# Long-range FPV quadcopter, 13-inch class

## Who needs it, and why
- Pilots who survey and carry loads over open country, steering by a nose camera.
- We buy it as a specialist brand and sell through dealers, who also repair it.
- It ships wired, without propellers and battery.

## Goals
- Payload 5 kg below the body; the body must bear 6 kg.
- Battery up to 3 kg on top: six cells, 25.2 V, XT90 plug, 25 mm straps.
- Customers' 13-inch propellers fit an M5 shaft and pull up to 50 N each.
- Mass at most 2.2 kg as shipped.
- With propellers and rear video antenna off, it fits a case of 550 x 550 x 150 mm inside.
- Camera angle set by hand, from level to 35 degrees up.
- Control and picture out to 15 km in clear sight.
- A dealer changes a broken arm with hand keys and no soldering.

## Must fit
- Camera: 19 mm wide, M2 side screws.
- Circuit boards and video transmitter: M3 holes on a 30.5 mm square.
- Video antenna: 150 mm, 3.3 GHz, SMA socket with 1/4-36 thread.
- Receiver: 915 MHz, one T dipole and one upright whip.

## Environment
- Open fields, dust, 0 to 40 °C. Dry weather only.

## Volume and cost
- 1,500 a year.
- Works cost at most USD 450.
- A spare arm sells for at most USD 10, because dealers will sell many.

## The maker
- A small drone works that machines, prints and assembles.
- No money for injection moulds.
- One person at each bench, with hand tools.

**Design reasoning**

## What the loads come to

With a 2.2 kg craft, a 3 kg battery and 5 kg of payload, the take-off mass is 10.2 kg. Each rotor hovers at 25 N and has 50 N at most, so full thrust gives 2 g. The deck must then bear 60 N from the battery, and the bottom plate 120 N from a 6 kg payload. Each arm takes 50 N upward at its end.

## Where the rotors go, and what holds them

| Choice | Taken | Alternative | Why it loses |
|---|---|---|---|
| Rotor spacing | 430 x 426 mm | 350 mm square | 330 mm discs would sweep 19 mm over the deck's edge, 11 mm above it, and strike the upright antenna |
| Arms | four separate, clamped between two plates | one-piece cross | one broken arm scraps the whole cross |
| Arms and mid plate | twill carbon-epoxy | phenolic laminate | an eighth as stiff: an arm's end would rise 17 mm at full thrust |
| Other plates | phenolic laminate | twill carbon-epoxy | conducts, and would shield the antennas |
| Arm thickness | 8 mm | 12 mm | adds about 210 g over four arms to an estimated 2,204 g, which is over the mass limit already |

At the chosen spacing the discs clear each other by 96 mm, and the deck and upright antenna by more than 20 mm in plan. The battery lies on the deck and the payload hangs below.

## The arm is the hard piece

The plates grip each arm from 205 mm off the motor's axis inward. The arm's highest stress lies just outside them, where the arm is 28 mm wide: 50 N x 188 mm / (28 x 8² / 6 mm³) = 31 MPa. Phenolic laminate, at about 100 MPa in bending, would bear that, and carbon-epoxy, at about 500 MPa, does so easily.

Stiffness is the problem. With a mean width of 25 mm, I = 1,067 mm⁴. In phenolic laminate, at about 8 GPa, the end would rise 50 x 205³ / (3 x 8,000 x 1,067) = 17 mm at full thrust and tilt about 7 degrees. With 0.3 kg on it, it would swing at about 16 Hz. The arms are therefore carbon-epoxy, eight times as stiff: the end rises 2.1 mm, and half of that in a loaded hover. That gives up the price of a spare arm, as the check shows.

Two M3 screws hold each arm. The lift pries the upper plate's outer edge upward with about 210 N (50 N x 270 / 65 mm). At the outer screw, 18 mm further in, that bends the 3 mm plate with 210 x 18 / (33 x 3² / 6) = 76 MPa, which needs a load test. The mid plate is therefore carbon-epoxy too. One outline serves all four corners, because two arms are turned over.

## Turning a 13-inch propeller

Each propeller sits directly on an outrunner motor with a 43 x 20 mm stator and 480 rpm per volt, which gives 60 / (2π x 480) = 0.02 N m per ampere. I assume a thrust coefficient of 0.11 and a figure of merit of 0.65; both need a test.

| State | Rotor speed | Torque needed | Torque given |
|---|---|---|---|
| Loaded hover, 25 N | 7,500 rpm | 420 W / 785 rad/s = 0.54 N m | 0.6 N m lasting, at 30 A |
| Full thrust, 50 N | 10,600 rpm | 1,190 W / 1,110 rad/s = 1.07 N m | 1.1 N m peak, at 55 A |

Two 696 bearings carry the shaft. Thrust runs from the shaft through its end screw and washer into the lower inner ring, and from the outer ring into a shoulder of the motor base. An O-ring above the upper bearing preloads both and pushes the shaft the way that thrust does, so thrust never unloads them.

Fourteen magnets line a steel ring with a 1.7 mm wall, 0.45 mm from the stator. The cap above is open between its spokes, so air reaches the coils.

## Heat and height in the middle bay

The bay is 25 mm high. Heat sink, speed controller and flight controller are stacked round four M3 screws, whose tips end 3 mm below the deck. Silicone grommets carry the boards.

In a loaded hover the craft draws about 2,050 W (4 x 420 W at an assumed drive efficiency of 82%), or 92 A at 22.2 V. That is 23 A a channel from the battery and 27 A in each motor, against 30 A lasting. The controller sheds an estimated 22 W at 4 x 30 A through gap pads into the heat sink, which a test must confirm. Full throttle, 4 x 55 A, is cut back after 5 s.

## A camera that stays where it is put

The camera hangs between two plates, 24.2 mm apart. A 3 mm rubber pad on each side is squeezed to 2.6 mm, and its friction holds the angle. The camera swings from 19 degrees down to 41.5 degrees up. The side plates are 0.1 mm taller than the posts beside them, so the deck clamps them lightly and they need no screws.

## What each piece is made from

| Pieces | Material | Process | What that asks |
|---|---|---|---|
| Bottom plate, deck, camera plates | phenolic laminate | routed | inside corners of at least 1.1 mm radius |
| Arms, mid plate | 3K twill carbon-epoxy | routed, with the dust drawn off | the same corners |
| Posts | aluminium 6061-T6 | turned, the short ones milled, anodised | two lengths from one bar, two flats on the short one |
| Motor base, rotor cap | aluminium 7075-T6 | turned, milled, tumbled, anodised | round form first, openings from the ends |
| Rotor ring | mild steel S235 | turned from tube, painted | plain steps |
| Shaft | stainless steel 420 | headed, turned, hardened, ground | a collar formed in one piece |
| Heat sink | aluminium 6063-T6 | extruded, sawn, drilled | one section throughout |
| Tail holder, antenna bracket | PA12 | powder printed | no mould, slits that spring |
| Camera pads | EPDM | stamped | flat |
| Both controllers | FR4 | etched, reflowed, coated | sockets and pads left bare |

Wound stators, magnets, bearings, camera, radios, antennas, plugs and screws are bought.

## Leads and antennas

Three 2.8 mm phase leads lie along each arm under two hook-and-loop straps and end in an MR60 connector under the deck's edge. From the inner strap to the connector each lead wears a heat-shrink sleeve, because the mid plate's edge, which it crosses, conducts. The battery leads rise through a notch in the deck's tail. A short harness joins the boards and loops aft, so that its upper plug can be reached with both boards in place.

All antennas sit at the tail. The dipole snaps into two clips across it, the whip stands on the deck, and the video antenna leans back at 42 degrees to the floor. One screw holds the whip's bracket, and its clamping alone might let the bracket turn, so a 2 mm peg, 6 mm from the screw, enters the deck. Phenolic laminate does not conduct, so the deck and bottom plate do not shield them.

## Building and repairing it

1. Build each motor: bell, base with bearings and stator, then end washer and screw.
2. Run the end posts onto the bottom plate, lay in the arms and close them with the mid plate.
3. Fit motors, heat sink, boards, radios and tail holder.
4. Stand the camera and its plates in their slots, and screw down the deck.

To change an arm with its motor, a dealer takes out two screws from below, holding the inner one's post by its flats with a 5 mm spanner if it turns, parts the MR60 connector and slides the arm out. To fit a bare spare arm, he also opens the two straps and moves the motor over on its four M4 screws. Eight screws free the deck.

## Check against the brief

| Target | Verdict |
|---|---|
| 5 kg payload, 6 kg borne | Missed. Thrust allows 5 kg if the rotors prove to give their 50 N, but there is no bolted cradle, there are no legs, and the battery plug is overloaded. Arm bending and the plates at the arm joint are to be tested. The bottom plate's strength under 120 N isn't shown, and has to be worked out with the cradle, which sets where the load enters |
| 50 N a rotor | To be tested. Torque has 3% in hand, and only for 5 s on a full pack |
| 2.2 kg | Missed: specified at 2,204 g, because the pieces add up to an estimated 2,119 g and the leads to about 85 g. The second plug and its leads add about 30 g, and a cradle and legs come on top. May these two be left out of the 2.2 kg? Even then 34 g must be saved. Arms 1 mm thinner would save about 52 g and bend 3.1 mm, but all heights above them have to be worked out anew |
| 550 x 550 x 150 mm case | Met: 481 x 477 x 109 mm |
| Camera, level to 35 degrees | Met: 41.5 degrees up. Its hold in flight is to be tested |
| 15 km | To be tested with the carbon-epoxy arms and mid plate fitted, because they conduct |
| Arm change without soldering | Met with hex keys and a 5 mm spanner: two body screws, four motor screws and one connector. A round post would call for pliers, and taped leads for a knife, so the short posts have flats and the straps open by hand |
| 3 kg battery on top | To be tested: 60 N x 131.5 mm / 4 / (37 x 3² / 6 mm³) = 36 MPa in the deck, against about 100 MPa for phenolic laminate, but the corners of the strap slots raise it two- to threefold. If they crack under load, they need larger radii |
| M5 shaft, XT90, straps, camera, boards, SMA, receiver antennas | Met, except for the XT90: a 5 mm threaded shaft, slots at least 31.5 mm long for the 25 mm straps, M2 screws and pads for a 19 mm camera, M3 holes on 30.5 mm, a 6.5 mm hole for the 6.35 mm SMA thread, clips for the dipole and a bracket for the whip. The XT90 is missed: one does not bear a loaded hover, and a pack needs two. Will you accept that? |
| Dust, 0 to 40 °C, dry | To be tested. Boards are coated, motors are open |
| 1,500 a year without moulds, one person at each bench with hand tools | Moulds: met, as no piece we make is moulded. The volume isn't shown: it means 6,000 motors with 84,000 magnets set by hand, so bench times have to be worked out. One person can lay in the arms if a bench nest holds them and their screws' heads. Hand tools are not enough for the bells, which need a balancing machine; can the works provide one? |
| USD 450; USD 10 an arm | USD 450 is not costed, which must be done before release; phenolic plates, a single arm outline and printed holders serve it. USD 10 is missed, because the arm is carbon-epoxy |

Weak spots:

- **Arms.** At full thrust an arm's end still rises 2.1 mm, and with 0.3 kg on it the arm swings at about 45 Hz. The give of the phenolic bottom plate comes on top, and must be measured. A swinging arm can bring the craft down on someone, so I would not release payload flights before tests show that the controller copes. Carbon-epoxy gives up the arm's price. Will you accept a dearer spare?
- **Battery plug.** A loaded hover takes 92 A, 2 A more than its rating. It takes more as the pack runs down, and the plug can overheat. A second XT90 must share the lasting 4 x 30 A, 60 A each. Packs then need two plugs, and the craft must not arm on one. The second plug's pads, the way of its leads through the bay and the deck's notch, and the sensing of both plugs have to be worked out.
- **Weak pack.** At 22.2 V the unloaded speed is only 10,660 rpm, so 50 N is out of reach. Is 50 N on a full pack enough for you? That too needs a test, because 10,600 rpm takes 22.1 V of the 25.2 V and leaves 3.1 V for all losses at 55 A. A faster winding would need more than 55 A.
- **Payload.** The bottom plate has no tapped mount; a cradle must be strapped round it. There are no legs, so the craft lands on its load. It can tip over with its propellers turning, so it needs a bolted cradle with detachable legs, clear of the arm screws, whose height and spread have to be worked out. With these and the second plug the craft weighs more than the 2.2 kg reckoned with above, so the hover current must be tested with them on.

The second battery plug, the cradle with its legs and the saving of mass are not in the model that follows. All of them must be made before its release.

design.py (build123d, millimetres) builds the pieces and their assembly, and ends with product, the parts list, where each made piece names the folder of its shop programs. Its other words: bodies: what moves as one, the first standing still; joins: how the copies of a body hold; joints: a tree, each at 0 in the pose drawn; holds_by: the pair that keeps a setting, or hand, or load; stops: copies that meet at the end of a range; cables: drawn only; order: each copy with the way it comes from, and how far; show: about six seconds of the product at work; in_place: wound, tied or threaded where it sits; carries: the load of its use; yearly: how many are made in a year; spec: the ratings, loads, sizes and flows of such a product; drives: what moves each axis; tools: tool points with their payload; balances: it walks, flies, swims or balances. Part 1 of 2:

FILE: design.py
"""Long-range FPV quadcopter for 13-inch propellers, as it leaves the bench: no propellers, no battery. Nose toward -y, its left side toward +x."""
import math

from build123d import *


CARBON_SHEET = "3K twill carbon-epoxy sheet"
LAMINATE = "phenolic laminate"
PLATE_T, ARM_T, BAY_H = 3, 8, 25
BOTTOM_Z = 3  # it stands on the heads of the lower screws
ARM_Z = BOTTOM_Z + PLATE_T
MID_Z = ARM_Z + ARM_T
BAY_Z = MID_Z + PLATE_T
DECK_Z = BAY_Z + BAY_H
DECK_TOP = DECK_Z + PLATE_T
MOTOR_X, MOTOR_Y, ARM_ANGLE = 215, 213, 42
CORNERS = [(1, -1), (-1, -1), (-1, 1), (1, 1)]  # front left, front right, rear right, rear left
ROTORS = ["front left", "front right", "rear right", "rear left"]
M2_CLEAR, M3_CLEAR, M4_CLEAR, LEAD_IN = 2.2, 3.2, 4.2, 0.3
NIP = 0.1  # camera plates and tail holder are this much taller than the posts, so that the deck clamps them
NOSE_POST, INNER_POST, TAIL_POST, ARM_NUT = (22.5, -144), (28.5, 52.5), (18.5, 184), (49.5, 64)
POST_D, POST_THREAD, POST_DRILL, POST_BREAK = 6, 8, 10, 0.3
POST_FLATS, FLATS_FROM, FLATS_L = 5, 2, 5  # on the short posts, for a 5 mm spanner; they lie below the speed controller
LONG_POST = DECK_Z - ARM_Z
NUT_HOLE, NUT_H = 4.2, 1.5  # seat and height of an M3 press nut
STACK = 30.5  # standard 30.5 mm M3 board pattern
DRIVER_HOLE = 7  # lets a key reach the stack screws

# Outlines are (x, y, corner radius), for the left half
DECK_EDGE = [(11, -172.5, 3), (14, -175.5, 3), (18.5, -175.5, 3), (25, -168.5, 4), (25, -151, 4), (29.5, -146, 4), (29.5, -78, 4), (37, -70, 5), (37, -37, 5), (32, -30, 4),
             (32, 30, 4), (37, 37, 5), (37, 70, 5), (29.5, 78, 4), (29.5, 159, 4), (25.5, 163, 4), (25.5, 191, 6.5), (11, 191, 6), (10, 178, 4), (6, 174, 4)]
INNER_SLOT = [(5.5, 39, 1.1), (15.5, 47.5, 1.5), (15.5, 79.5, 1.1), (5.5, 70.5, 1.5)]
OUTER_SLOT = [(5.5, 100, 1.1), (16.5, 109, 1.5), (12, 133, 1.5), (5.5, 136.5, 1.1)]
DECK_OPENING = [(4.5, -16, 2), (10.5, -10, 2), (10.5, 10, 2), (4.5, 16, 2)]
LOBE = [(42, 28, 3), (66, 54.5, 2), (63.5, 75, 3), (56, 84, 3), (47, 84.5, 2)]
MID_END = (16, 62.5, 10)
BOTTOM_NOSE = [(9, -183, 3), (12, -186, 3), (20, -186, 4), (25, -181, 4), (25, -152, 4), (29.5, -146, 4), (29.5, -84.5, 13)]
BOTTOM_TAIL = [(29.5, 84.5, 13), (29.5, 154, 4), (25.5, 160, 4), (25.5, 191, 6.5), (11, 191, 3), (8, 186, 3)]
BOTTOM_SLOT = [(8.5, 154, 1.5), (13, 158, 1.5), (13, 171, 1.5), (8.5, 176, 1.5)]
NOSE_SLOT = [(8.5, -62.5, 1.1), (15.5, -68.5, 2), (15.5, -84, 2), (5.5, -92, 1.1), (5.5, -83, 1.5), (8.5, -80, 1.5)]
CHEEK_SLOT = [(8.5, -145, 1.5), (12.5, -145, 2), (15.5, -148, 2), (15.5, -166, 1.1), (8.5, -162, 1.5)]
CAMERA_OPENING = [(2.5, -164.5, 2), (5, -161.5, 2), (5, -152, 2), (2.5, -149.5, 2)]

# Arm: x runs outward along it from the motor's axis
ARM_TIP, ARM_NECK, ARM_FLARE, ARM_ROOT = (30, 0, 4), (-27, 9.3, 20), (-188, 14, 60), (-250, 21.3, 10)
ARM_PAD = [(11.5, 15.8, 4), (0, 13.5, 12), (-12.5, 15.8, 5)]
ROOT_END = [(0.1, 61.5, 1), (0.1, 38, 2), (23, 23, 2), (37.5, 23, 2)]  # in frame coordinates: left and right roots butt together
MOTOR_PCD, SHAFT_HOLE = 30, 10  # standard motor foot, 4 x M4 on 30
WRAP_FROM, WRAP_TO, WRAP_T, STRAP_W = -186, -64, 1.2, 20  # the leads lie on the arm between these two, with a strap at each end

# ---- Camera: standard 19 mm micro body on M2 screws
CAMERA_W, PAD_T, PAD_FITTED, PAD_W, PAD_R = 19, 3, 2.6, 9, 1  # the screws squeeze each pad by 13 %, and its friction keeps the tilt
CAMERA_Y, CAMERA_Z, CAMERA_TILT = -161, 21.5, 15
TILT_DOWN, TILT_UP = -19 - CAMERA_TILT, 41.5 - CAMERA_TILT  # from bottom plate to deck; it is flown at 0 to 40 deg up
LENS_D, LENS_END, CAP_L, CAP_T, CAP_BORE = 14, 27.5, 6, 0.8, 13.7
CHEEK_X = CAMERA_W / 2 + PAD_FITTED
CHEEK_FOOT, CHEEK_HEAD = ARM_Z - NIP / 2, DECK_Z + NIP / 2
CHEEK_EDGE = [(-183, 18, 3), (-163, CHEEK_HEAD, 0.5), (-145, CHEEK_HEAD, 0.5), (-145, 21, 3), (-167, CHEEK_FOOT, 0.5), (-183, CHEEK_FOOT, 0.5)]
CHEEK_WINDOW = [(-174, 15.5, 1.1), (-170, 22, 1.1), (-163.5, 22, 1.1), (-166.5, 15.5, 1.1)]
FOOT_TAB, HEAD_TAB, TAB_W, FOOT_TAB_H, HEAD_TAB_H = -176, -154, 6, 2.8, 1.3
TAB_PLAY, TAB_CHAMFER, RELIEF_R, TAB_POCKET = 0.1, 0.5, 1.1, 1.5
SLOT_W, SLOT_L = PLATE_T + TAB_PLAY, TAB_W + TAB_PLAY

# ---- Motor 4320, 12 slots, 14 poles, 480 KV; heights from the top of the arm
FOOT_H, FOOT_R, LOBE_R, FOOT_FILLET, FOOT_CHAMFER, LEAD_GAP, EAR_X, EAR_Y = 6, 13.2, 3.8, 1.6, 0.6, 5.8, -19.5, 8
COLLAR_D, TUBE_D, TUBE_TOP = 21, 17.96, 33  # the stator is bonded on with 0.04 of play
BEARING_BORE, BEARING_D, BEARING_W, INNER_RING_D, BEARING_PRESS = 6, 15, 5, 8.9, 0.014  # 696 ZZ
LOW_BEARING, HIGH_BEARING, WAIST_D, MOUTH_D = 4, TUBE_TOP - BEARING_W, 13, 15.6
STATOR_D, STATOR_BORE, STATOR_Z, STATOR_H, SLOTS, YOKE_D, TOOTH_W, SHOE_T, SLOT_MOUTH = 43, 18, 11.8, 20, 12, 23, 3.4, 1.4, 2.2
STATOR_TOP = STATOR_Z + STATOR_H
POLES, AIR_GAP, MAGNET_W, BOND = 14, 0.45, 8.3, 0.05
MAGNET_PLAY, MAGNET_END_GAP, COMB_H = 0.1, 0.3, 3  # the cap's spigot ends in a comb that spaces the magnets and never presses on them
SPIGOT_Z = STATOR_TOP + MAGNET_END_GAP
COMB_Z = SPIGOT_Z - COMB_H
PUTTY_L, PUTTY_T, PUTTY_ARC = 6, 1.2, 4  # each bell is balanced in two planes to G6.3, 0.5 g mm, by beads between the magnets
PUTTY_AT = [(3, STATOR_Z), (9, COMB_Z - PUTTY_L)]  # gap and height differ from bell to bell
BELL_D, RING_BORE, RING_LIP, RING_Z, RING_TOP, RING_BREAK = 50.6, 47.2, 45.6, 11, 34.2, 0.15  # the 1.7 mm wall carries the flux of half a magnet
RIM_TOP, RIM_BORE, CEILING, CAP_TOP, CAP_EDGE, SEAT_D, SEAT_H, BOSS_D, SPIGOT_PRESS = 35.5, 45.2, 37, 42, 40.3, 18, 0.5, 9, 0.08
SPOKES, SPOKE_HALF, SPOKE_KNEE, FORK_R, FORK_FILLET, BEVEL = 5, 3.5, 17, 10.8, 1.6, 0.8
EYE = [(9.9, -3.5, 1.1), (18.6, 0, 1.1), (9.9, 3.5, 1.1)]
NOTCH_FROM, NOTCH_Z, SCALLOP_AT, SCALLOP_R, NOTCH_ANGLE = 18, 37.9, 11, 4, 120
TIP_Z, TIP_ANGLE = 35, 30  # the spokes' tips and the rim lean inward from here
HUB_PCD, DIMPLE_PCD, DIMPLE_SPREAD, INNER_DIMPLE_PCD, DIMPLE_D, DIMPLE_H = 12, 16, 13, 9, 1, 0.8
PROP_D, PROP_THREAD, SHAFT_TOP, SHAFT_PRESS = 5, 46, 63.5, 0.03  # standard M5 propeller shaft
END_THREAD, END_DRILL, TIP_HOLE_D, TIP_HOLE = 7, 9, 2, 4
JOURNAL_D = 5.995  # hard, and a push fit in both bearings, so that the bell comes off after one screw
SHAFT_END = LOW_BEARING  # thrust goes from screw and end washer straight into the lower inner ring
SHIM_T, WASHER_D, END_WASHER_T = 0.5, 9, 0.8  # the shim is picked from 0.2 to 0.8, in tenths, by the end float of each motor
ORING_CORD, ORING_FITTED = 2, 1.6  # over the upper bearing; it preloads both with 30 N and pushes the way that thrust does
SHAFT_COLLAR_Z, SHAFT_COLLAR_T, SHAFT_FILLET = TUBE_TOP + SHIM_T + ORING_FITTED, 1.2, 0.5
BOSS_Z = SHAFT_COLLAR_Z + SHAFT_COLLAR_T
SPOKE_AT = [275, 320, 265, 260]

# ---- Boards
ESC_W, ESC_L, ESC_T, ESC_Z, ESC_R = 82, 94, 2, 25, 3
PAD_X, PAD_PITCH, BATTERY_PADS, BATTERY_HOLE = 36.5, 13.6, (9, 41), 3.5
BRIDGE_PITCH, FET_X, FET_Y, FET_H = 15, (24, 29.8), 3.65, 1  # under the board, two 5 x 6 MOSFETs for each switch
FC_W, FC_L, FC_T, FC_R = 42, 56, 1.6, 3
GROMMET_D, GROMMET_NECK, GROMMET_LIP, THIN_LIP = 6.5, 4.5, 2.5, 1  # the lips as fitted; the thin one lies under the nut
FREE_LIP, FREE_THIN_LIP = 2.75, 1.1  # the nuts squeeze the lips above the speed controller, and these hold it down on its gap pads
SINK_W, SINK_L, SINK_T, FIN_T, FIN_PITCH, FINS, FIN_GAP, SINK_R = 68, 90, 1.5, 1.2, STACK / 7, 15, 0.5, 0.4  # under the speed controller
GAP_PAD_X, GAP_PAD_W, GAP_PAD_T, GAP_PAD_FITTED = 27, 12, 1, 0.8  # between the MOSFETs and the heat sink
SINK_TOP, LAND_Z = ESC_Z - GROMMET_LIP, ESC_Z - FET_H - GAP_PAD_FITTED
FC_Z = ESC_Z + ESC_T + 2 * GROMMET_LIP
ESC_SOCKET, FC_SOCKET, VIDEO_SOCKET, RADIO_SOCKET, CAMERA_SOCKET = (0, 20), (0, 24.5), (12.5, 24.5), (-12.5, 24.5), (7, -24.5)  # each has the 5 mm of a JST SH plug free before it
HARNESS_TURN = 31.5  # the 30 mm harness turns up here, so that its upper plug goes in with both boards in place
VTX_Y, VTX_W, VTX_H, VTX_EAR, VTX_CORNER, SPACER_H = 124, 39, 13, 4, 9, 4  # it is screwed down by four ears
VTX_Z = ARM_Z + SPACER_H
VTX_LEAD_X = 6.5  # its leads enter the body between the ears
RX_Y, RX_W, RX_L, RX_H = 161, 15, 24, 5

# ---- Tail. The tail holder's origin lies midway between the tail posts, the antenna bracket's on the right one
AERIAL_ANGLE, AERIAL_L, SMA_Y, SMA_Z = 42, 150, 213, 51
SMA_HOLE, SMA_THREAD, SMA_AF, SMA_WALL, SMA_NUT_H = 6.5, 6.35, 8, 3, 2  # standard SMA, 1/4-36
MAST_W, MAST_L, MAST_SLOT, SLEEVE_D, WEB_Y, WEB_T, WEB_H, PRINT_PLAY = 12, 33, 4, 10, 2, 3, 30, 0.3
SLEEVE_BORE, SLIT = 5.9, 1.4  # the slit sleeves spring open on the posts
DIPOLE_Y, DIPOLE_Z, DIPOLE_HALF, HUB_D, HUB_HALF = 205, 13, 62.5, 5, 19
CLIP_W, CLIP_BORE, CLIP_WALL, CLIP_MOUTH, CLIP_FLARE, CLIP_NECK = 6, 4.9, 1.2, 4.4, 25, 2.6  # two clips; the hub goes in with about 25 N
WHIP_X, WHIP_Y, WHIP_Z, WHIP_L, WHIP_HUB_D, WHIP_HUB_L, WHIP_BORE = -24, 195, 58, 51, 4, 10, 3.6  # the bore squeezes the soft hub by 10 %
BRACKET_T, BRACKET_BOSS, BOSS_H, WALL_T, WALL_END, WALL_DROP, RECESS, RAMP_H = 3, 7.4, 5, 4.5, 11, 6, 2, 3.5
PEG_AT, PEG_D, PEG_H = (0, -6), 2, 2.5  # under the bracket's foot; it enters the deck and keeps the bracket from turning

# ---- Leads and plugs
LEAD_D, LEAD_PITCH, SLEEVE_Z, SLEEVE_T, BATTERY_LEAD_D = 2.8, 2.9, 2.7, 0.4, 5
MR60_W, MR60_H, MR60_PITCH, SHEATH_L, PLUG_L, SOCKET_L = 21, 8, 6.3, 7, 9, 7  # standard MR60, three poles
MR60_AT = [(38, -84, 33.5), (-38, -84, 33.5), (-38, 80, 23.5), (32, 68, 35)]  # the middle of each sheath's outer face
XT90_W, XT90_T, XT90_L, XT90_SHEATH, XT90_PITCH = 20.5, 10, 16.5, 7.5, 10.9  # standard XT90
XT90_AT, XT90_HEADING, XT90_LEAN, XT90_TWIST = (2, 181, 63), 19, 38, -48

ON_FLOOR = (Align.CENTER, Align.CENTER, Align.MIN)
HANGING = (Align.CENTER, Align.CENTER, Align.MAX)


def outline(corners):
    """A face from (x, y, corner radius)."""
    with BuildSketch(mode=Mode.PRIVATE) as sketch:
        with BuildLine():
            FilletPolyline(*[c[:2] for c in corners], radius=[c[2] for c in corners], close=True)
        make_face()
    face = sketch.face()
    return face if face.normal_at().Z > 0 else -face


def flipped(corners, sx=1, sy=1):
    return [(sx * x, sy * y, r) for x, y, r in corners]


def both_sides(half):
    return half + flipped(half, sx=-1)[::-1]


def pair(point):
    return [(sx * point[0], point[1]) for sx in (1, -1)]


def four(point):
    return [(sx * point[0], sy * point[1]) for sx, sy in CORNERS]


def polar(radius, angle):
    return radius * math.cos(math.radians(angle)), radius * math.sin(math.radians(angle))


def section(profile):
    """The half section of a turned piece, from (radius, z)."""
    with BuildSketch(Plane.XZ, mode=Mode.PRIVATE) as sketch:
        with BuildLine():
            Polyline(*profile, close=True)
        make_face()
    return sketch.sketch


def drill_point(diameter):
    return diameter / 2 / math.tan(math.radians(59))


def on_arm(x, y):
    """A point of the frame, in the rear left arm's own coordinates."""
    v = Vector(x - MOTOR_X, y - MOTOR_Y).rotate(Axis.Z, -ARM_ANGLE)
    return v.X, v.Y


def arm_half_width(x):
    return ARM_NECK[1] + (ARM_FLARE[1] - ARM_NECK[1]) * (x - ARM_NECK[0]) / (ARM_FLARE[0] - ARM_NECK[0])


STACK_HOLES = four((STACK / 2, STACK / 2))
VTX_HOLES = [(x, y + VTX_Y) for x, y in STACK_HOLES]
END_POSTS = pair(NOSE_POST) + pair(TAIL_POST)
MOTOR_HOLES = [polar(MOTOR_PCD / 2, 45 + 90 * k) for k in range(4)]
TAB_X = CHEEK_X + PLATE_T / 2


# ---- Frame pieces

def mouths(builder, *diameters):
    """The full circles of these diameters among a part's edges."""
    return [e for e in builder.edges().filter_by(GeomType.CIRCLE) if e.is_closed and any(math.isclose(2 * e.radius, d) for d in diameters)]


def tab_slots(y):
    """The cutter's reliefs lie in the long sides, so that the tab bears on flat ends."""
    with BuildSketch(mode=Mode.PRIVATE) as slots:
        with Locations(*pair((TAB_X, y))):
            Rectangle(SLOT_W, SLOT_L)
            with GridLocations(SLOT_W, SLOT_L - 2 * RELIEF_R, 2, 2):
                Circle(RELIEF_R)
    return slots.sketch


def slot_mouths(y):
    with BuildSketch(mode=Mode.PRIVATE) as mouth:
        with Locations(*pair((TAB_X, y))):
            RectangleRounded(SLOT_W + 2 * LEAD_IN, SLOT_L + 2 * LEAD_IN, RELIEF_R)
    return mouth.sketch


def make_bottom_plate():
    with BuildPart() as plate:
        extrude(outline(both_sides(BOTTOM_NOSE + flipped(LOBE, sy=-1)[::-1] + LOBE + BOTTOM_TAIL)), PLATE_T)
        for slot in (CHEEK_SLOT, NOSE_SLOT, BOTTOM_SLOT):
            for side in (1, -1):
                extrude(outline(flipped(slot, side)), PLATE_T, mode=Mode.SUBTRACT)
        extrude(outline(both_sides(CAMERA_OPENING)), PLATE_T, mode=Mode.SUBTRACT)
        extrude(tab_slots(FOOT_TAB), PLATE_T, mode=Mode.SUBTRACT)
        extrude(Pos(0, 0, PLATE_T) * slot_mouths(FOOT_TAB), -LEAD_IN, taper=45, mode=Mode.SUBTRACT)
        with Locations(*END_POSTS, *four(INNER_POST), *four(ARM_NUT), *VTX_HOLES):
            Hole(M3_CLEAR / 2)
        with Locations(*STACK_HOLES):
            Hole(DRIVER_HOLE / 2)
        chamfer(mouths(plate, M3_CLEAR), LEAD_IN)
    return plate.part


def make_mid_plate():
    quarter = LOBE + [MID_END]
    with BuildPart() as plate:
        extrude(outline(both_sides(flipped(quarter, sy=-1)[::-1] + quarter)), PLATE_T)
        extrude(outline(both_sides(DECK_OPENING)), PLATE_T, mode=Mode.SUBTRACT)  # air for the speed controller
        with Locations(*four(INNER_POST)):
            Hole(M3_CLEAR / 2)
        with Locations(*four(ARM_NUT), *STACK_HOLES):
            Hole(NUT_HOLE / 2)
        chamfer(mouths(plate, M3_CLEAR), LEAD_IN)
    return plate.part


def make_deck():
    with BuildPart() as deck:
        extrude(outline(both_sides(DECK_EDGE)), PLATE_T)
        extrude(outline(both_sides(DECK_OPENING)), PLATE_T, mode=Mode.SUBTRACT)
        for slot in (INNER_SLOT, OUTER_SLOT):  # for 25 mm battery straps
            for sx, sy in CORNERS:
                extrude(outline(flipped(slot, sx, sy)), PLATE_T, mode=Mode.SUBTRACT)
        extrude(tab_slots(HEAD_TAB), TAB_POCKET, mode=Mode.SUBTRACT)  # blind from below
        extrude(slot_mouths(HEAD_TAB), LEAD_IN, taper=45, mode=Mode.SUBTRACT)
        with Locations((PEG_AT[0] - TAIL_POST[0], PEG_AT[1] + TAIL_POST[1])):  # for the antenna bracket's peg
            Hole(M2_CLEAR / 2)
        with Locations(*END_POSTS, *four(INNER_POST)):
            Hole(M3_CLEAR / 2)
        chamfer(mouths(deck, M3_CLEAR), LEAD_IN)
    return deck.part


def make_arm():
    side = ARM_PAD + [ARM_NECK, ARM_FLARE]
    root = [(*on_arm(x, y), r) for x, y, r in ROOT_END]
    with BuildPart() as arm:
        extrude(outline([ARM_TIP] + side + [ARM_ROOT] + root + flipped(side, sy=-1)[::-1]), ARM_T)
        with Locations(on_arm(*INNER_POST), on_arm(*ARM_NUT)):
            Hole(M3_CLEAR / 2)
        with Locations(*MOTOR_HOLES):
            Hole(M4_CLEAR / 2)
        Hole(SHAFT_HOLE / 2)
        chamfer(mouths(arm, M3_CLEAR, M4_CLEAR), LEAD_IN)
    return arm.part


def make_camera_plate():
    """Lies flat, with the camera's pivot at the origin."""
    def about_pivot(corners):
        return [(y - CAMERA_Y, z - CAMERA_Z, r) for y, z, r in corners]

    def tab(height):
        w, end = TAB_W / 2, height - TAB_CHAMFER
        half = [(w - TAB_CHAMFER, -height), (w, -end), (w, end), (w - TAB_CHAMFER, height)]
        return half + [(-x, -y) for x, y in half]

    with BuildPart() as plate:
        with BuildSketch():
            add(outline(about_pivot(CHEEK_EDGE)))
            add(outline(about_pivot(CHEEK_WINDOW)), mode=Mode.SUBTRACT)
            for y, z, height in ((FOOT_TAB, CHEEK_FOOT, FOOT_TAB_H), (HEAD_TAB, CHEEK_HEAD, HEAD_TAB_H)):
                with Locations((y - CAMERA_Y, z - CAMERA_Z)):
                    Polygon(*tab(height), align=None)
                    with Locations(*pair((TAB_W / 2 + RELIEF_R, 0))):  # reliefs let the shoulders seat
                        Circle(RELIEF_R, mode=Mode.SUBTRACT)
        extrude(amount=PLATE_T)
        Hole(M2_CLEAR / 2)
    return plate.part


def make_camera_pad():
    with BuildPart() as pad:
        with BuildSketch():
            RectangleRounded(PAD_W, PAD_W, PAD_R)
            Circle(M2_CLEAR / 2, mode=Mode.SUBTRACT)
        extrude(amount=PAD_T)
    return pad.part


def post(length):
    r, core = POST_D / 2, 2.5 / 2
    end = [(0, POST_DRILL + drill_point(2.5)), (core, POST_DRILL), (core, POST_THREAD), (1.5, POST_THREAD), (1.5, 0), (r - POST_BREAK, 0), (r, POST_BREAK)]
    with BuildPart() as piece:
        revolve(section(end + [(x, length - z) for x, z in end[::-1]]), Axis.Z)
    return piece.part


def make_short_post():
    """It stands with its flats down."""
    with BuildPart() as piece:
        add(post(BAY_H))
        with Locations(*[(0, side * (POST_FLATS + POST_D) / 2, FLATS_FROM) for side in (1, -1)]):
            Box(POST_D, POST_D, FLATS_L, align=ON_FLOOR, mode=Mode.SUBTRACT)
    return piece.part


def make_long_post():
    return post(LONG_POST)


# ---- Motor pieces

def foot_plan():
    x, y = MOTOR_HOLES[0]
    with BuildSketch(mode=Mode.PRIVATE) as plan:
        Circle(FOOT_R)
        with Locations(*MOTOR_HOLES):
            Circle(LOBE_R)
        for side in (1, -1):  # two ears guide the leads out
            add(outline(flipped([(-x, y + LOBE_R / 2, 0.5), (EAR_X, EAR_Y, 0.8), (EAR_X, LEAD_GAP, 0.8), (-x, LEAD_GAP, 0.5)], sy=side)))
        fillet([v for v in plan.vertices() if math.hypot(v.X, v.Y) < MOTOR_PCD / 2 or -x - LOBE_R < v.X < -x and abs(v.Y) > y], FOOT_FILLET)
    return plan.sketch


def base_bore():
    """(radius, z) from the mouth to the top."""
    seat, low = (BEARING_D - BEARING_PRESS) / 2, LOW_BEARING - LEAD_IN
    return [(MOUTH_D / 2, 0), (MOUTH_D / 2, low - LEAD_IN), (seat, low), (seat, LOW_BEARING + BEARING_W), (WAIST_D / 2, LOW_BEARING + BEARING_W),
            (WAIST_D / 2, HIGH_BEARING), (seat, HIGH_BEARING), (seat, TUBE_TOP - LEAD_IN), (seat + LEAD_IN, TUBE_TOP)]


def base_tube():
    r = TUBE_D / 2
    return [(r - LEAD_IN, TUBE_TOP), (r, TUBE_TOP - LEAD_IN), (r, STATOR_Z), (COLLAR_D / 2, STATOR_Z), (COLLAR_D / 2, FOOT_H)]


def make_motor_base():
    with BuildPart() as base:
        extrude(foot_plan(), FOOT_H)
        chamfer(base.faces().sort_by(Axis.Z)[0].edges(), FOOT_CHAMFER)
        revolve(section([(0, FOOT_H), (0, TUBE_TOP)] + base_tube()), Axis.Z)
        revolve(section([(0, 0)] + base_bore() + [(0, TUBE_TOP)]), Axis.Z, mode=Mode.SUBTRACT)
        with Locations(*MOTOR_HOLES):
            Hole(4 / 2)  # M4
    return base.part


def cap_height(radius):
    crown = CAP_TOP - SEAT_H
    return crown - (crown - CAP_EDGE) * max(radius - SEAT_D / 2, 0) / (BELL_D / 2 - SEAT_D / 2)


def cap_window():
    """The opening between the spoke on +x and the next, as (x, y, corner radius); it runs out over the rim."""
    pitch = 360 / SPOKES
    edge = [(SPOKE_KNEE, SPOKE_HALF, 6), (BELL_D / 2 + 7, SPOKE_HALF, FORK_FILLET)]
    other = [Vector(x, -y).rotate(Axis.Z, pitch) for x, y, _ in edge]
    return [(*polar(FORK_R, pitch / 2), FORK_FILLET)] + edge + [(v.X, v.Y, c[2]) for v, c in zip(other, edge)][::-1]


def cap_blank():
    bore, r, spigot = BEARING_BORE / 2, BELL_D / 2, (RING_BORE + SPIGOT_PRESS) / 2
    with BuildPart(mode=Mode.PRIVATE) as blank:
        revolve(section([(bore, CAP_TOP), (SEAT_D / 2, CAP_TOP), (SEAT_D / 2, cap_height(0)), (r, CAP_EDGE), (r, RING_TOP), (spigot, RING_TOP), (spigot, COMB_Z + LEAD_IN), (spigot - LEAD_IN, COMB_Z),
                         (RIM_BORE / 2, COMB_Z), (RIM_BORE / 2, CEILING), (BOSS_D / 2, CEILING), (BOSS_D / 2, BOSS_Z), (bore + LEAD_IN, BOSS_Z), (bore, BOSS_Z + LEAD_IN)]), Axis.Z)
    return blank.part


HUB_ANGLES = [45 + 90 * k for k in range(4)]
DIMPLES = [polar(pcd / 2, angle + turn) for angle in HUB_ANGLES for pcd, turn in ((DIMPLE_PCD, -DIMPLE_SPREAD), (DIMPLE_PCD, DIMPLE_SPREAD), (INNER_DIMPLE_PCD, 45))]
NOTCH_SLOPE = (cap_height(NOTCH_FROM) - NOTCH_Z) / (BELL_D / 2 - NOTCH_FROM)
NOTCH_FLANK = math.tan(math.radians(NOTCH_ANGLE / 2))


def make_rotor_cap():
    r, deep = BELL_D / 2, CAP_TOP - NOTCH_Z
    with BuildPart() as cap:
        add(cap_blank())
        with BuildSketch(Plane.XY.offset(RIM_TOP)):
            with PolarLocations(0, SPOKES):
                add(outline(cap_window()))
                add(outline(EYE))
        extrude(amount=CAP_TOP - RIM_TOP, mode=Mode.SUBTRACT)
        crown = max(cap.faces().filter_by(GeomType.CONE), key=lambda f: f.area)
        chamfer([e for e in crown.edges() if all(SEAT_D / 2 + 0.1 < math.hypot((e @ t).X, (e @ t).Y) < r - 0.1 for t in (0.3, 0.7))], BEVEL)
        lean = math.tan(math.radians(TIP_ANGLE))
        revolve(section([(r + lean, TIP_Z - 1), (r + lean, CAP_TOP), (r - lean * (CAP_TOP - TIP_Z), CAP_TOP)]), Axis.Z, mode=Mode.SUBTRACT)
        with BuildPart(mode=Mode.PRIVATE) as notch:  # the diamond at each spoke's tip
            with BuildSketch(Plane.YZ.offset(NOTCH_FROM - 1)):
                z, half = cap_height(NOTCH_FROM) + NOTCH_SLOPE, deep * NOTCH_FLANK / math.sqrt(1 - (NOTCH_SLOPE * NOTCH_FLANK) ** 2)
                Polygon((0, z), (half, z + deep), (-half, z + deep), align=None)
            extrude(amount=10, dir=(1, 0, -NOTCH_SLOPE))
        with PolarLocations(0, SPOKES):
            add(notch.part, mode=Mode.SUBTRACT)
        with Locations((0, 0, CAP_TOP)):
            with PolarLocations(SCALLOP_AT, SPOKES):  # a scallop from each eye into the seat
                Cone(0, SCALLOP_R, SCALLOP_R / NOTCH_FLANK, align=HANGING, mode=Mode.SUBTRACT)
            with Locations(*[polar(HUB_PCD / 2, angle) for angle in HUB_ANGLES]):
                Hole(3 / 2, CAP_TOP - CEILING)  # M3, for bolted propellers
            with Locations(*DIMPLES):
                Hole(DIMPLE_D / 2, DIMPLE_H)
        with Locations((0, 0, SPIGOT_Z)):  # the comb
            with PolarLocations(RING_BORE / 2, POLES):
                Box(MAGNET_W, MAGNET_W + MAGNET_PLAY, COMB_H, align=HANGING, mode=Mode.SUBTRACT)
    return cap.part


def make_rotor_ring():
    r, bore = BELL_D / 2, RING_BORE / 2
    with BuildPart() as ring:
        revolve(section([(RING_LIP / 2, RING_Z), (r - LEAD_IN, RING_Z), (r, RING_Z + LEAD_IN), (r, RING_TOP - RING_BREAK), (r - RING_BREAK, RING_TOP), (bore + LEAD_IN, RING_TOP),
                         (bore, RING_TOP - LEAD_IN), (bore, STATOR_Z), (RING_LIP / 2, STATOR_Z)]), Axis.Z)
    return ring.part


def make_shaft():
    """The collar under the cap takes the pull of the propeller nut and the push of the preload ring."""
    journal, seat, prop, core = JOURNAL_D / 2, (BEARING_BORE + SHAFT_PRESS) / 2, PROP_D / 2, 2.5 / 2
    with BuildPart() as shaft:
        revolve(section([(0, SHAFT_END + END_DRILL + drill_point(2.5)), (core, SHAFT_END + END_DRILL), (core, SHAFT_END + END_THREAD), (1.5, SHAFT_END + END_THREAD), (1.5, SHAFT_END),
                         (journal - LEAD_IN, SHAFT_END), (journal, SHAFT_END + LEAD_IN), (journal, SHAFT_COLLAR_Z), (BOSS_D / 2, SHAFT_COLLAR_Z), (BOSS_D / 2, BOSS_Z), (seat, BOSS_Z),
                         (seat, CAP_TOP - 2 * LEAD_IN), (seat - LEAD_IN, CAP_TOP - LEAD_IN), (prop, CAP_TOP - LEAD_IN), (prop, SHAFT_TOP - 0.5), (prop - 0.5, SHAFT_TOP),
                         (TIP_HOLE_D / 2, SHAFT_TOP), (TIP_HOLE_D / 2, SHAFT_TOP - TIP_HOLE), (0, SHAFT_TOP - TIP_HOLE - drill_point(TIP_HOLE_D))]), Axis.Z)
        fillet(max(mouths(shaft, JOURNAL_D), key=lambda e: e.center().Z), SHAFT_FILLET)
    return shaft.part


def make_stator_core():
    with BuildPart() as core:
        with BuildSketch(Plane.XY.offset(STATOR_Z)):
            Circle(STATOR_D / 2)
            Circle(STATOR_D / 2 - SHOE_T, mode=Mode.SUBTRACT)
            with PolarLocations(STATOR_D / 2, SLOTS):
                Rectangle(4 * SHOE_T, SLOT_MOUTH, mode=Mode.SUBTRACT)
            with PolarLocations(0, SLOTS, 180 / SLOTS):
                Rectangle(STATOR_D / 2 - SHOE_T / 2, TOOTH_W, align=(Align.MIN, Align.CENTER))
            Circle(YOKE_D / 2)
            Circle(STATOR_BORE / 2, mode=Mode.SUBTRACT)
        extrude(amount=STATOR_H)
        chamfer([e for e in core.edges().filter_by(GeomType.CIRCLE) if math.isclose(e.radius, STATOR_BORE / 2)], LEAD_IN)
    return core.part


def make_winding():
    """Twelve coils, and the ring of crossovers under them."""
    first, last, widths = YOKE_D / 2 + 0.3, STATOR_D / 2 - SHOE_T - 0.5, (5.9, 6.7, 7.5, 7.9, 6.4)
    pitch = (last - first) / len(widths)
    with BuildPart(mode=Mode.PRIVATE) as coil:
        for k, width in enumerate(widths):
            with BuildPart() as layer:
                with BuildSketch(Plane.YZ.offset(first + k * pitch)):
                    with Locations((0, STATOR_Z + STATOR_H / 2)):
                        SlotCenterToCenter(STATOR_H - 2.4, width, rotation=90)
                extrude(amount=pitch)
                chamfer(layer.faces().filter_by(Axis.X).edges(), 0.35)
        with Locations((0, 0, STATOR_Z)):
            Box(STATOR_D, TOOTH_W, STATOR_H, align=ON_FLOOR, mode=Mode.SUBTRACT)
    with BuildPart() as winding:
        revolve(section([(14, STATOR_Z - 4), (18, STATOR_Z - 4), (18, STATOR_Z - 1.8), (14, STATOR_Z - 1.8)]), Axis.Z)
        with PolarLocations(0, SLOTS, 180 / SLOTS):
            add(coil.part)
    return winding.part


def make_magnet():
    """An arc with parallel sides, about +x."""
    inner, outer = STATOR_D / 2 + AIR_GAP, RING_BORE / 2 - BOND
    with BuildPart() as magnet:
        revolve(section([(inner, STATOR_Z), (outer - LEAD_IN, STATOR_Z), (outer, STATOR_Z + LEAD_IN), (outer, STATOR_TOP), (inner, STATOR_TOP)]), Axis.Z)
        with Locations((outer, 0, STATOR_Z)):
            Box(MAGNET_W, MAGNET_W, STATOR_H, align=ON_FLOOR, mode=Mode.INTERSECT)
    return magnet.part


def make_putty():
    outer = RING_BORE / 2
    with BuildPart() as bead:
        revolve(section([(outer, 0), (outer, PUTTY_L), (outer - PUTTY_T, PUTTY_L - PUTTY_T), (outer - PUTTY_T, PUTTY_T)]), Axis.Z, PUTTY_ARC)
    return bead.part


# ---- Boards

def board(width, length, thickness, radius):
    with BuildPart() as pcb:
        with BuildSketch():
            RectangleRounded(width, length, radius)
            with Locations(*STACK_HOLES):
                Circle(GROMMET_NECK / 2, mode=Mode.SUBTRACT)
        extrude(amount=thickness)
    return pcb.part


def make_speed_controller():
    with BuildPart() as pcb:
        add(board(ESC_W, ESC_L, ESC_T, ESC_R))
        with Locations(*pair(BATTERY_PADS)):
            Hole(BATTERY_HOLE / 2)  # plated, for the battery leads
    return pcb.part


def sink_section():
    """Across the craft. The two fins beside each screw are shorter, and stand on its press nut."""
    with BuildSketch(mode=Mode.PRIVATE) as profile:
        with Locations((0, SINK_TOP)):
            Rectangle(SINK_W, SINK_T, align=(Align.CENTER, Align.MAX))
        with Locations(*pair(((SINK_W / 2 + GAP_PAD_X - GAP_PAD_W / 2) / 2, LAND_Z))):
            Rectangle(SINK_W / 2 - GAP_PAD_X + GAP_PAD_W / 2, SINK_T, align=(Align.CENTER, Align.MAX))
        for k in range(FINS):
            x = (k - (FINS - 1) / 2) * FIN_PITCH
            tip = BAY_Z + (NUT_H if abs(abs(x) - STACK / 2) < FIN_PITCH else FIN_GAP)
            with Locations((x, SINK_TOP)):
                Rectangle(FIN_T, SINK_TOP - tip, align=(Align.CENTER, Align.MAX))
        fillet([v for v in profile.vertices() if v.Y < SINK_TOP - SINK_R or abs(v.X) > GAP_PAD_X], SINK_R)
    return profile.sketch


def make_heat_sink():
    """With it the board sheds its 22 W at 4 x 30 A with a rise of about 35 K."""
    with BuildPart() as sink:
        extrude(Plane.XZ * sink_section(), SINK_L / 2, both=True)
        with Locations(*STACK_HOLES):
            Hole(M3_CLEAR / 2)
    return sink.part


def make_gap_pad():
    with BuildPart() as pad:
        Box(GAP_PAD_W, SINK_L, GAP_PAD_T, align=ON_FLOOR)
    return pad.part


def make_flight_controller():
    return board(FC_W, FC_L, FC_T, FC_R)


# ---- Tail holders

SMA_FACE = Plane((0, SMA_Y - TAIL_POST[1], SMA_Z - ARM_Z), x_dir=(1, 0, 0), z_dir=(0, *polar(1, AERIAL_ANGLE)))  # in the tail holder; its y points down and aft


def make_tail_holder():
    y, z, clip = DIPOLE_Y - TAIL_POST[1], DIPOLE_Z - ARM_Z, CLIP_BORE / 2 + CLIP_WALL
    pocket, posts = SMA_AF + PRINT_PLAY, [(x, 0, -NIP / 2) for x, _ in pair(TAIL_POST)]
    throat, flare = math.sqrt(CLIP_BORE ** 2 - CLIP_MOUTH ** 2) / 2, clip * math.tan(math.radians(CLIP_FLARE))
    with BuildPart() as holder:
        with Locations(*posts):
            Cylinder(SLEEVE_D / 2, LONG_POST + NIP, align=ON_FLOOR)
        with Locations((0, WEB_Y + WEB_T / 2)):
            Box(2 * TAIL_POST[0], WEB_T, WEB_H, align=ON_FLOOR)
        for x in (-HUB_HALF, HUB_HALF - CLIP_W):  # a rib with a clip at each end of the dipole's hub; a finger reaches the hub between them
            with BuildSketch(Plane.YZ.offset(x)):
                Polygon((WEB_Y, 0), (y - 8, 0), (y - clip, z - CLIP_NECK / 2), (y, z), (y - clip, z + CLIP_NECK / 2), (y - 8, z + clip), (WEB_Y, z + clip), align=None)
                with Locations((y, z)):
                    Circle(clip)
                    Circle(CLIP_BORE / 2, mode=Mode.SUBTRACT)
                    Polygon((throat, -CLIP_MOUTH / 2), (throat + clip, -CLIP_MOUTH / 2 - flare), (throat + clip, CLIP_MOUTH / 2 + flare), (throat, CLIP_MOUTH / 2), align=None, mode=Mode.SUBTRACT)
            extrude(amount=CLIP_W)
        with BuildSketch(SMA_FACE):
            RectangleRounded(MAST_W, MAST_W, 2.5)
        extrude(amount=-MAST_L)
        with BuildSketch(SMA_FACE.offset(-SMA_WALL)):  # the socket's hexagon lies in a channel that is open below
            with Locations((0, -SMA_AF * 0.6)):
                Rectangle(pocket, MAST_W, align=(Align.CENTER, Align.MIN))
        extrude(amount=-(MAST_L + 3), mode=Mode.SUBTRACT)
        with BuildSketch(SMA_FACE):
            Circle(SMA_HOLE / 2)
        extrude(amount=-SMA_WALL, mode=Mode.SUBTRACT)
        with BuildSketch(Plane(SMA_FACE.from_local_coords((0, 0, -SMA_WALL - 9)), x_dir=SMA_FACE.z_dir, z_dir=-SMA_FACE.y_dir)):
            SlotOverall(14, MAST_SLOT)
        extrude(amount=MAST_W, mode=Mode.SUBTRACT)
        with BuildSketch(Plane.XZ):  # way for the dipole's coaxial lead
            with Locations((0, z)):
                Circle(2)
        extrude(amount=-y, mode=Mode.SUBTRACT)
        with Locations(*posts):
            Hole(SLEEVE_BORE / 2)
        chamfer(mouths(holder, SLEEVE_BORE), 2 * LEAD_IN)
        Box(2 * TAIL_POST[0], SLIT, 3 * LONG_POST, mode=Mode.SUBTRACT)
    return holder.part


WHIP_SEAT = (WHIP_X + TAIL_POST[0], WHIP_Y - TAIL_POST[1])  # in the bracket


def make_antenna_bracket():
    """z = 0 is its seat on the deck."""
    (x, y), top = WHIP_SEAT, WHIP_Z - DECK_TOP
    front, start, leg = y - BRACKET_BOSS / 2, x + WHIP_HUB_D / 2 + PRINT_PLAY, 5  # the deck's ear ends just before front
    knee, end = x + BRACKET_BOSS / 2, WALL_END
    with BuildPart() as bracket:
        extrude(outline([(-5, -8, 3), (3.5, -8, 3), (end, front, 0.3), (end, front + 1, 0.3), (-6, front + 1, 0.3), (-6, 2, 2)]), BRACKET_T)
        with Locations(PEG_AT):
            Cylinder(PEG_D / 2, PEG_H, align=HANGING)
        with BuildSketch(Plane.XZ.offset(-front)):
            add(outline([(start, 0, 0.3), (end - leg, 0, 0.3), (end - leg, -PLATE_T, 0.5), (end, -PLATE_T, 0.5), (end, top - WALL_DROP, 1), (knee + 2, top, 1), (start, top, 0.3)]))
        extrude(amount=-WALL_T)
        with BuildSketch(Plane.XZ.offset(-front)):  # the recess under its sloping top
            Polygon((knee, BRACKET_T + RAMP_H), (end - RECESS - 1, BRACKET_T + RAMP_H), (knee + 1, top - RECESS), (knee, top - RECESS), align=None)
        extrude(amount=-RECESS, mode=Mode.SUBTRACT)
        with BuildSketch(Plane.YZ.offset(start)):  # the foot rises to the wall behind the screw's head
            Polygon((front - RAMP_H, BRACKET_T), (front, BRACKET_T), (front, BRACKET_T + RAMP_H), align=None)
        extrude(amount=end - start - RECESS - 0.5)
        with BuildSketch(Plane.XY.offset(top)):  # the head, slit at the back to let the lead in and to spring
            with Locations(WHIP_SEAT):
                RectangleRounded(BRACKET_BOSS, BRACKET_BOSS, 1.5)
        extrude(amount=-BOSS_H)
        with Locations((x, y, top)):
            CounterSinkHole(WHIP_BORE / 2, WHIP_BORE / 2 + 2 * LEAD_IN, BOSS_H, counter_sink_angle=90)
            Box(SLIT, BRACKET_BOSS, BOSS_H, align=(Align.CENTER, Align.MIN, Align.MAX), mode=Mode.SUBTRACT)
        with Locations((0, 0, BRACKET_T)):
            CounterSinkHole(M3_CLEAR / 2, M3_CLEAR / 2 + LEAD_IN, counter_sink_angle=90)
    return bracket.part


# ---- Bought parts

def tube(bore, outside, height):
    with BuildPart() as part:
        Cylinder(outside / 2, height, align=ON_FLOOR)
        Hole(bore / 2)
    return part.part


def bearing_ring(bore, outside, seat):
    """The edges of its seat are broken."""
    with BuildPart() as ring:
        add(tube(bore, outside, BEARING_W))
        chamfer([e for e in ring.edges().filter_by(GeomType.CIRCLE) if math.isclose(e.radius, seat / 2)], LEAD_IN)
    return ring.part


def screw(d, length, head_d, head_h, key, button=False):
    tip = 0.12 * d
    head = [(head_d / 2, 0), (head_d / 2, 0.15 * head_h), (0.46 * head_d, 0.4 * head_h), (0.36 * head_d, 0.75 * head_h), (0.22 * head_d, head_h)] if button else \
           [(head_d / 2, 0), (head_d / 2, 0.9 * head_h), (0.45 * head_d, head_h)]
    with BuildPart() as part:
        revolve(section([(0, -length), (d / 2 - tip, -length), (d / 2, tip - length), (d / 2, 0), *head, (0, head_h)]), Axis.Z)
        with BuildSketch(Plane.XY.offset(head_h)):
            RegularPolygon(key / 2, 6, major_radius=False)
        extrude(amount=-0.6 * head_h, mode=Mode.SUBTRACT)
    return part.part


def nut(bore, flats, height):
    with BuildPart() as part:
        with BuildSketch():
            RegularPolygon(flats / 2, 6, major_radius=False, rotation=30)
            Circle(bore / 2, mode=Mode.SUBTRACT)
        extrude(amount=height)
    return part.part


def make_lock_nut():
    with BuildPart() as part:
        add(nut(3, 5.5, 2.4))
        revolve(section([(1.5, 2.4), (2.6, 2.4), (2.6, 3.6), (2.2, 4), (1.5, 4)]), Axis.Z)
    return part.part


def make_press_nut():
    with BuildPart() as part:
        revolve(section([(1.5, -0.9), (NUT_HOLE / 2, -0.9), (NUT_HOLE / 2, 0), (3.15, 0), (3.15, NUT_H), (1.5, NUT_H)]), Axis.Z)
    return part.part


def make_o_ring():
    with BuildPart() as ring:
        Torus((BEARING_BORE + ORING_CORD) / 2, ORING_CORD / 2)
    return ring.part


def grommet(lip, thickness, top_lip):
    r, neck = GROMMET_D / 2, GROMMET_NECK / 2
    with BuildPart() as part:
        revolve(section([(1.5, -lip), (r, -lip), (r, 0), (neck, 0), (neck, thickness), (r, thickness), (r, thickness + top_lip), (1.5, thickness + top_lip)]), Axis.Z)
    return part.part


def make_solder_joint():
    with BuildPart() as joint:
        with BuildSketch(Plane.XZ):
            with BuildLine():
                Polyline((0, 2.8), (0, 0), (3, 0))
                RadiusArc((3, 0), (0, 2.8), -3.05)
            make_face()
        revolve(axis=Axis.Z)
    return joint.part


def make_camera():
    """Looks along +z; the pivot is the x axis."""
    with BuildPart() as camera:
        with BuildSketch(Plane.XY.offset(-8)):
            RectangleRounded(CAMERA_W, CAMERA_W, 1)
        extrude(amount=12.5)
        with BuildSketch(Plane.XY.offset(2)):  # the seam between the case's halves
            Rectangle(CAMERA_W, CAMERA_W)
            RectangleRounded(CAMERA_W - 0.8, CAMERA_W - 0.8, 1, mode=Mode.SUBTRACT)
        extrude(amount=1.2, mode=Mode.SUBTRACT)
        with BuildSketch(Plane.XY.offset(4.5)):
            Rectangle(CAMERA_W - 2, CAMERA_W - 2)
        extrude(amount=5.5, taper=22)
        revolve(section([(0, 10), (6, 10), (6, 14), (7.4, 14), (7.4, 16), (6.4, 16), (6.4, 17.5), (LENS_D / 2, 18.5), (LENS_D / 2, LENS_END), (5, LENS_END), (4.5, LENS_END - 1), (0, LENS_END - 0.4)]), Axis.Z)
        with Locations(*[Plane.YZ.offset(side * CAMERA_W / 2) for side in (1, -1)]):
            Hole(2 / 2, 5)
    return camera.part


def make_lens_cap():
    r, top = LENS_D / 2, LENS_END + CAP_T
    with BuildPart() as cap:
        revolve(section([(0, LENS_END), (CAP_BORE / 2, LENS_END), (CAP_BORE / 2, top - CAP_L), (r + CAP_T, top - CAP_L), (r + CAP_T, top - 0.4), (r + CAP_T - 0.4, top), (r - 1, top), (r - 1, top - 0.2), (0, top - 0.2)]), Axis.Z)
    return cap.part


def make_video_transmitter():
    with BuildPart() as unit:
        with BuildSketch():
            RectangleRounded(VTX_W, VTX_W, 3)
        extrude(amount=VTX_H)
        with Locations((0, 0, VTX_H)):  # the fins of its heat sink
            with GridLocations(3.6, 0, 9, 1):
                Box(2.2, VTX_W, 4, align=HANGING, mode=Mode.SUBTRACT)
        with Locations(*four((VTX_W / 2, VTX_W / 2))):
            with Locations((0, 0, VTX_EAR)):
                Box(2 * VTX_CORNER, 2 * VTX_CORNER, VTX_H, align=ON_FLOOR, mode=Mode.SUBTRACT)
        with Locations(*STACK_HOLES):
            Hole(M3_CLEAR / 2)
    return unit.part


def make_receiver():
    with BuildPart() as unit:
        Box(RX_W, RX_L, RX_H, align=ON_FLOOR)
        fillet(unit.edges().filter_by(Axis.Y), 1.2)
    return unit.part


def make_sma_socket():
    """z = 0 is the outer face of the wall."""
    with BuildPart() as socket:
        revolve(section([(0, -SMA_WALL - 8), (2, -SMA_WALL - 8), (2, -SMA_WALL), (SMA_THREAD / 2, -SMA_WALL), (SMA_THREAD / 2, 8), (0, 8)]), Axis.Z)
        with BuildSketch(Plane.XY.offset(-SMA_WALL)):
            RegularPolygon(SMA_AF / 2, 6, major_radius=False, rotation=30)
        extrude(amount=-2)
    return socket.part


def make_antenna_plug():
    with BuildPart() as plug:
        with BuildSketch(Plane.XY.offset(5)):
            RegularPolygon(SMA_AF / 2, 6, major_radius=False)
        extrude(amount=7)
        revolve(section([(0, 3.5), (3.8, 3.5), (3.8, 12), (3, 12), (3, 15), (0, 15)]), Axis.Z)
        Hole(SMA_THREAD / 2, 8)
    return plug.part

def make_video_antenna():
    top = AERIAL_L + 10
    with BuildPart() as antenna:
        revolve(section([(0, 15), (3, 15), (3, 22), (2.4, 24), (2.4, 28), (1.6, 31), (1.6, top - 17), (2.6, top - 14), (6.3, top - 13), (7.3, top - 12), (7.3, top - 1.2), (6.1, top), (0, top)]), Axis.Z)
    return antenna.part


def element(start, length):
    """A receiver antenna's wire with its end cap, as (radius, z)."""
    return [(0.7, start), (0.7, length - 14), (1.3, length - 14), (1.3, length - 0.8), (0.6, length), (0, length)]


def make_dipole():
    half = [(HUB_D / 2, HUB_HALF)] + element(HUB_HALF + 1.5, DIPOLE_HALF)
    with BuildPart() as dipole:
        revolve(section([(r, -z) for r, z in half[::-1]] + half), Axis.Z)
    return dipole.part


def make_whip():
    with BuildPart() as whip:
        revolve(section([(0, -WHIP_HUB_L), (WHIP_HUB_D / 2 - LEAD_IN, -WHIP_HUB_L), (WHIP_HUB_D / 2, LEAD_IN - WHIP_HUB_L), (WHIP_HUB_D / 2, 0), (2.5, 0), (1.5, 6)] + element(6.5, WHIP_L)), Axis.Z)
    return whip.part


def make_battery_plug():
    """Its leads enter at z = 0."""
    w, t = XT90_W / 2, XT90_T / 2
    shell = [(w, -t + 2, 1.5), (w, t - 2, 1.5), (w - 2, t, 1.5), (-w, t, 1.2), (-w, -t, 1.2), (w - 2, -t, 1.5)]
    with BuildPart() as plug:
        with BuildSketch(Plane.XY.offset(XT90_SHEATH)):  # the sheath tapers toward the leads
            RectangleRounded(XT90_W - 0.6, XT90_T - 0.6, 3)
        extrude(amount=-XT90_SHEATH, taper=6)
        with Locations((0, 0, 2.5), (0, 0, 4.2)):  # its ribs
            Box(9, XT90_T - 0.8, 0.7)
        with BuildSketch(Plane.XY.offset(XT90_SHEATH)):  # its collar
            RectangleRounded(XT90_W + 0.6, XT90_T + 0.6, 2.5)
        extrude(amount=-1.5)
        with BuildSketch(Plane.XY.offset(XT90_SHEATH)):
            add(outline(shell))
        extrude(amount=XT90_L)
        with BuildSketch(Plane.XY.offset(XT90_SHEATH + XT90_L)):
            offset(outline(shell), -1, kind=Kind.INTERSECTION)
            with Locations(*pair((XT90_PITCH / 2, 0))):
                Circle(4.5 / 2, mode=Mode.SUBTRACT)
        extrude(amount=-11, mode=Mode.SUBTRACT)
        with Locations(*[(-1, side * t, XT90_SHEATH + z) for side in (1, -1) for z in (2, 4.2, 6.4)]):  # finger grips
            Box(13, 1, 1.2, mode=Mode.SUBTRACT)
        with Locations(*pair((XT90_PITCH / 2, 0))):
            Hole(BATTERY_LEAD_D / 2 + 0.3, 3)
    return plug.part


def mr60(start, length, grown, ribs=0):
    """A length of the three-pole connector; the motor's leads enter at z = 0 and it runs along +z."""
    with BuildPart() as part:
        with BuildSketch(Plane.XY.offset(start)):
            RectangleRounded(MR60_W + 2 * grown, MR60_H + 2 * grown, 3)
        extrude(amount=length)
        if ribs:
            with Locations(*[(0, side * (MR60_H / 2 + grown), start + length * (k + 1) / (ribs + 1)) for side in (1, -1) for k in range(ribs)]):
                Box(MR60_W - 6, 0.8, 0.9, mode=Mode.SUBTRACT)
        if start == 0:
            with GridLocations(MR60_PITCH, 0, 3, 1):
                Hole(LEAD_D / 2 + 0.5, 3)
    return part.part


def make_lead_sleeve():
    """Heat-shrink round the three leads where they leave the motor; it necks down onto them."""
    def ring(x, height, wall):
        with BuildSketch(Plane.YZ.offset(x), mode=Mode.PRIVATE) as sketch:
            with Locations((0, height / 2)):
                SlotOverall(2 * LEAD_PITCH + height - 2 * wall, height - 2 * wall)
        return sketch.sketch

    loose, tight = 2 * SLEEVE_Z, LEAD_D + 2 * SLEEVE_T + 0.2
    stations = [(EAR_X - 0.5, loose), (EAR_X - 9, loose), (EAR_X - 12, tight), (EAR_X - 15.5, tight)]
    with BuildPart() as sleeve:
        loft([ring(x, height, 0) for x, height in stations], ruled=True)
        loft([ring(x, height, SLEEVE_T) for x, height in stations], ruled=True, mode=Mode.SUBTRACT)
    return sleeve.part


def make_strap(start):
    """One turn of hook-and-loop strap over arm and leads."""
    def turn(x, t):
        w, ridge, top = arm_half_width(x) + t, LEAD_PITCH + LEAD_D / 2 + t / 2, LEAD_D + 0.4 + t
        with BuildSketch(Plane.YZ.offset(x), mode=Mode.PRIVATE) as sketch:
            Polygon((-w, -ARM_T - t), (w, -ARM_T - t), (w, t), (ridge, top), (-ridge, top), (-w, t), align=None)
        return sketch.sketch

    with BuildPart() as strap:
        loft([turn(start, WRAP_T), turn(start + STRAP_W, WRAP_T)], ruled=True)
        loft([turn(start, 0), turn(start + STRAP_W, 0)], ruled=True, mode=Mode.SUBTRACT)
    return strap.part


# ---- Places

OVER = Rot(180, 0, 0)
MOTORS = [Pos(sx * MOTOR_X, sy * MOTOR_Y, MID_Z) * Rot(0, 0, sy * (90 - sx * (90 - ARM_ANGLE))) for sx, sy in CORNERS]
BELLS = [Pos(sx * MOTOR_X, sy * MOTOR_Y, MID_Z) * Rot(0, 0, turn) for (sx, sy), turn in zip(CORNERS, SPOKE_AT)]
ARMS = [motor * (Pos(0, 0, -ARM_T) if sx == sy else OVER) for motor, (sx, sy) in zip(MOTORS, CORNERS)]
PIVOT = Pos(0, CAMERA_Y, CAMERA_Z)
CAMERA = PIVOT * Rot(90 - CAMERA_TILT, 0, 0)
TAIL = Pos(0, TAIL_POST[1], ARM_Z)
SMA = TAIL * SMA_FACE.location
XT90 = Pos(XT90_AT) * Rot(0, 0, XT90_HEADING) * Rot(-XT90_LEAN, 0, 0) * Rot(0, 0, XT90_TWIST)
CONNECTORS = [Plane(at, x_dir=(0, 1, 0), z_dir=(-sx, 0, 0)).location for at, (sx, _) in zip(MR60_AT, CORNERS)]
EDGE_PADS = [(sx * PAD_X, k * PAD_PITCH) for sx in (1, -1) for k in range(-3, 4)]

if __name__ == "__main__":
    arm, cheek, pad, short_post, long_post = make_arm(), make_camera_plate(), make_camera_pad(), make_short_post(), make_long_post()
    base, cap, ring, shaft = make_motor_base(), make_rotor_cap(), make_rotor_ring(), make_shaft()
    core, winding, magnet, putty, o_ring = make_stator_core(), make_winding(), make_magnet(), make_putty(), make_o_ring()
    outer_ring, inner_ring = bearing_ring(INNER_RING_D + 0.4, BEARING_D, BEARING_D), bearing_ring(BEARING_BORE, INNER_RING_D, BEARING_BORE)
    shim, end_washer, spacer = tube(BEARING_BORE + 0.1, WASHER_D, SHIM_T), tube(M3_CLEAR, WASHER_D, END_WASHER_T), nut(3, 5.5, SPACER_H)
    cap_screw = {n: screw(3, n, 5.5, 3, 2.5) for n in (8, 16, 20)}
    button = {n: screw(3, n, 5.7, 1.65, 2, button=True) for n in (6, 8, 12, 16, 25)}
    motor_screw, camera_screw = screw(4, 14, 7.6, 2.2, 2.5, button=True), screw(2, 10, 3.8, 2, 1.5)
    press_nut, lock_nut, solder, gap_pad = make_press_nut(), make_lock_nut(), make_solder_joint(), make_gap_pad()
    lower_grommet, upper_grommet, sleeve = grommet(GROMMET_LIP, ESC_T, FREE_LIP), grommet(FREE_LIP, FC_T, FREE_THIN_LIP), make_lead_sleeve()
    inner_strap, outer_strap = make_strap(WRAP_FROM), make_strap(WRAP_TO - STRAP_W)
    sheath, plug, socket = mr60(0, SHEATH_L, 0.5, ribs=3), mr60(SHEATH_L, PLUG_L, 0), mr60(SHEATH_L + PLUG_L, SOCKET_L, 0, ribs=2)
    assembly = Compound(children=[
        Pos(0, 0, BOTTOM_Z) * make_bottom_plate(),  # Bottom plate-1
        Pos(0, 0, MID_Z) * make_mid_plate(),  # Mid plate-1
        Pos(0, 0, DECK_Z) * make_deck(),  # Deck-1
        *[place * arm for place in ARMS],  # Arm
        *[PIVOT * Plane.YZ.offset(x).location * cheek for x in (CHEEK_X, -CHEEK_X - PLATE_T)],  # Camera plate
        *[PIVOT * Plane.YZ.offset(side * (CHEEK_X - PAD_FITTED / 2) - PAD_T / 2).location * pad for side in (1, -1)],  # Camera pad
        *[Pos(x, y, BAY_Z) * short_post for x, y in four(INNER_POST)],  # Short post
        *[Pos(x, y, ARM_Z) * long_post for x, y in END_POSTS],  # Long post
        *[Pos(x, y, BAY_Z) * press_nut for x, y in four(ARM_NUT) + STACK_HOLES],  # Press nut
        *[Pos(x, y, BOTTOM_Z) * OVER * cap_screw[16] for x, y in four(ARM_NUT)],  # Outer arm screw
        *[Pos(x, y, BOTTOM_Z) * OVER * cap_screw[20] for x, y in four(INNER_POST)],  # Inner arm screw
        *[Pos(x, y, BOTTOM_Z) * OVER * cap_screw[8] for x, y in END_POSTS],  # Post screw
        *[Pos(x, y, DECK_TOP) * button[8] for x, y in four(INNER_POST) + END_POSTS[:3]],  # Deck screw
        Pos(*END_POSTS[3], DECK_TOP + BRACKET_T) * button[12],  # Bracket screw-1
        *[place * base for place in MOTORS],  # Motor base
        *[place * core for place in MOTORS],  # Stator core
        *[place * winding for place in MOTORS],  # Stator winding
        *[place * Pos(0, 0, z) * outer_ring for place in MOTORS for z in (LOW_BEARING, HIGH_BEARING)],  # Bearing outer ring
        *[place * Pos(0, 0, z) * inner_ring for place in MOTORS for z in (LOW_BEARING, HIGH_BEARING)],  # Bearing inner ring
        *[place * shaft for place in BELLS],  # Shaft
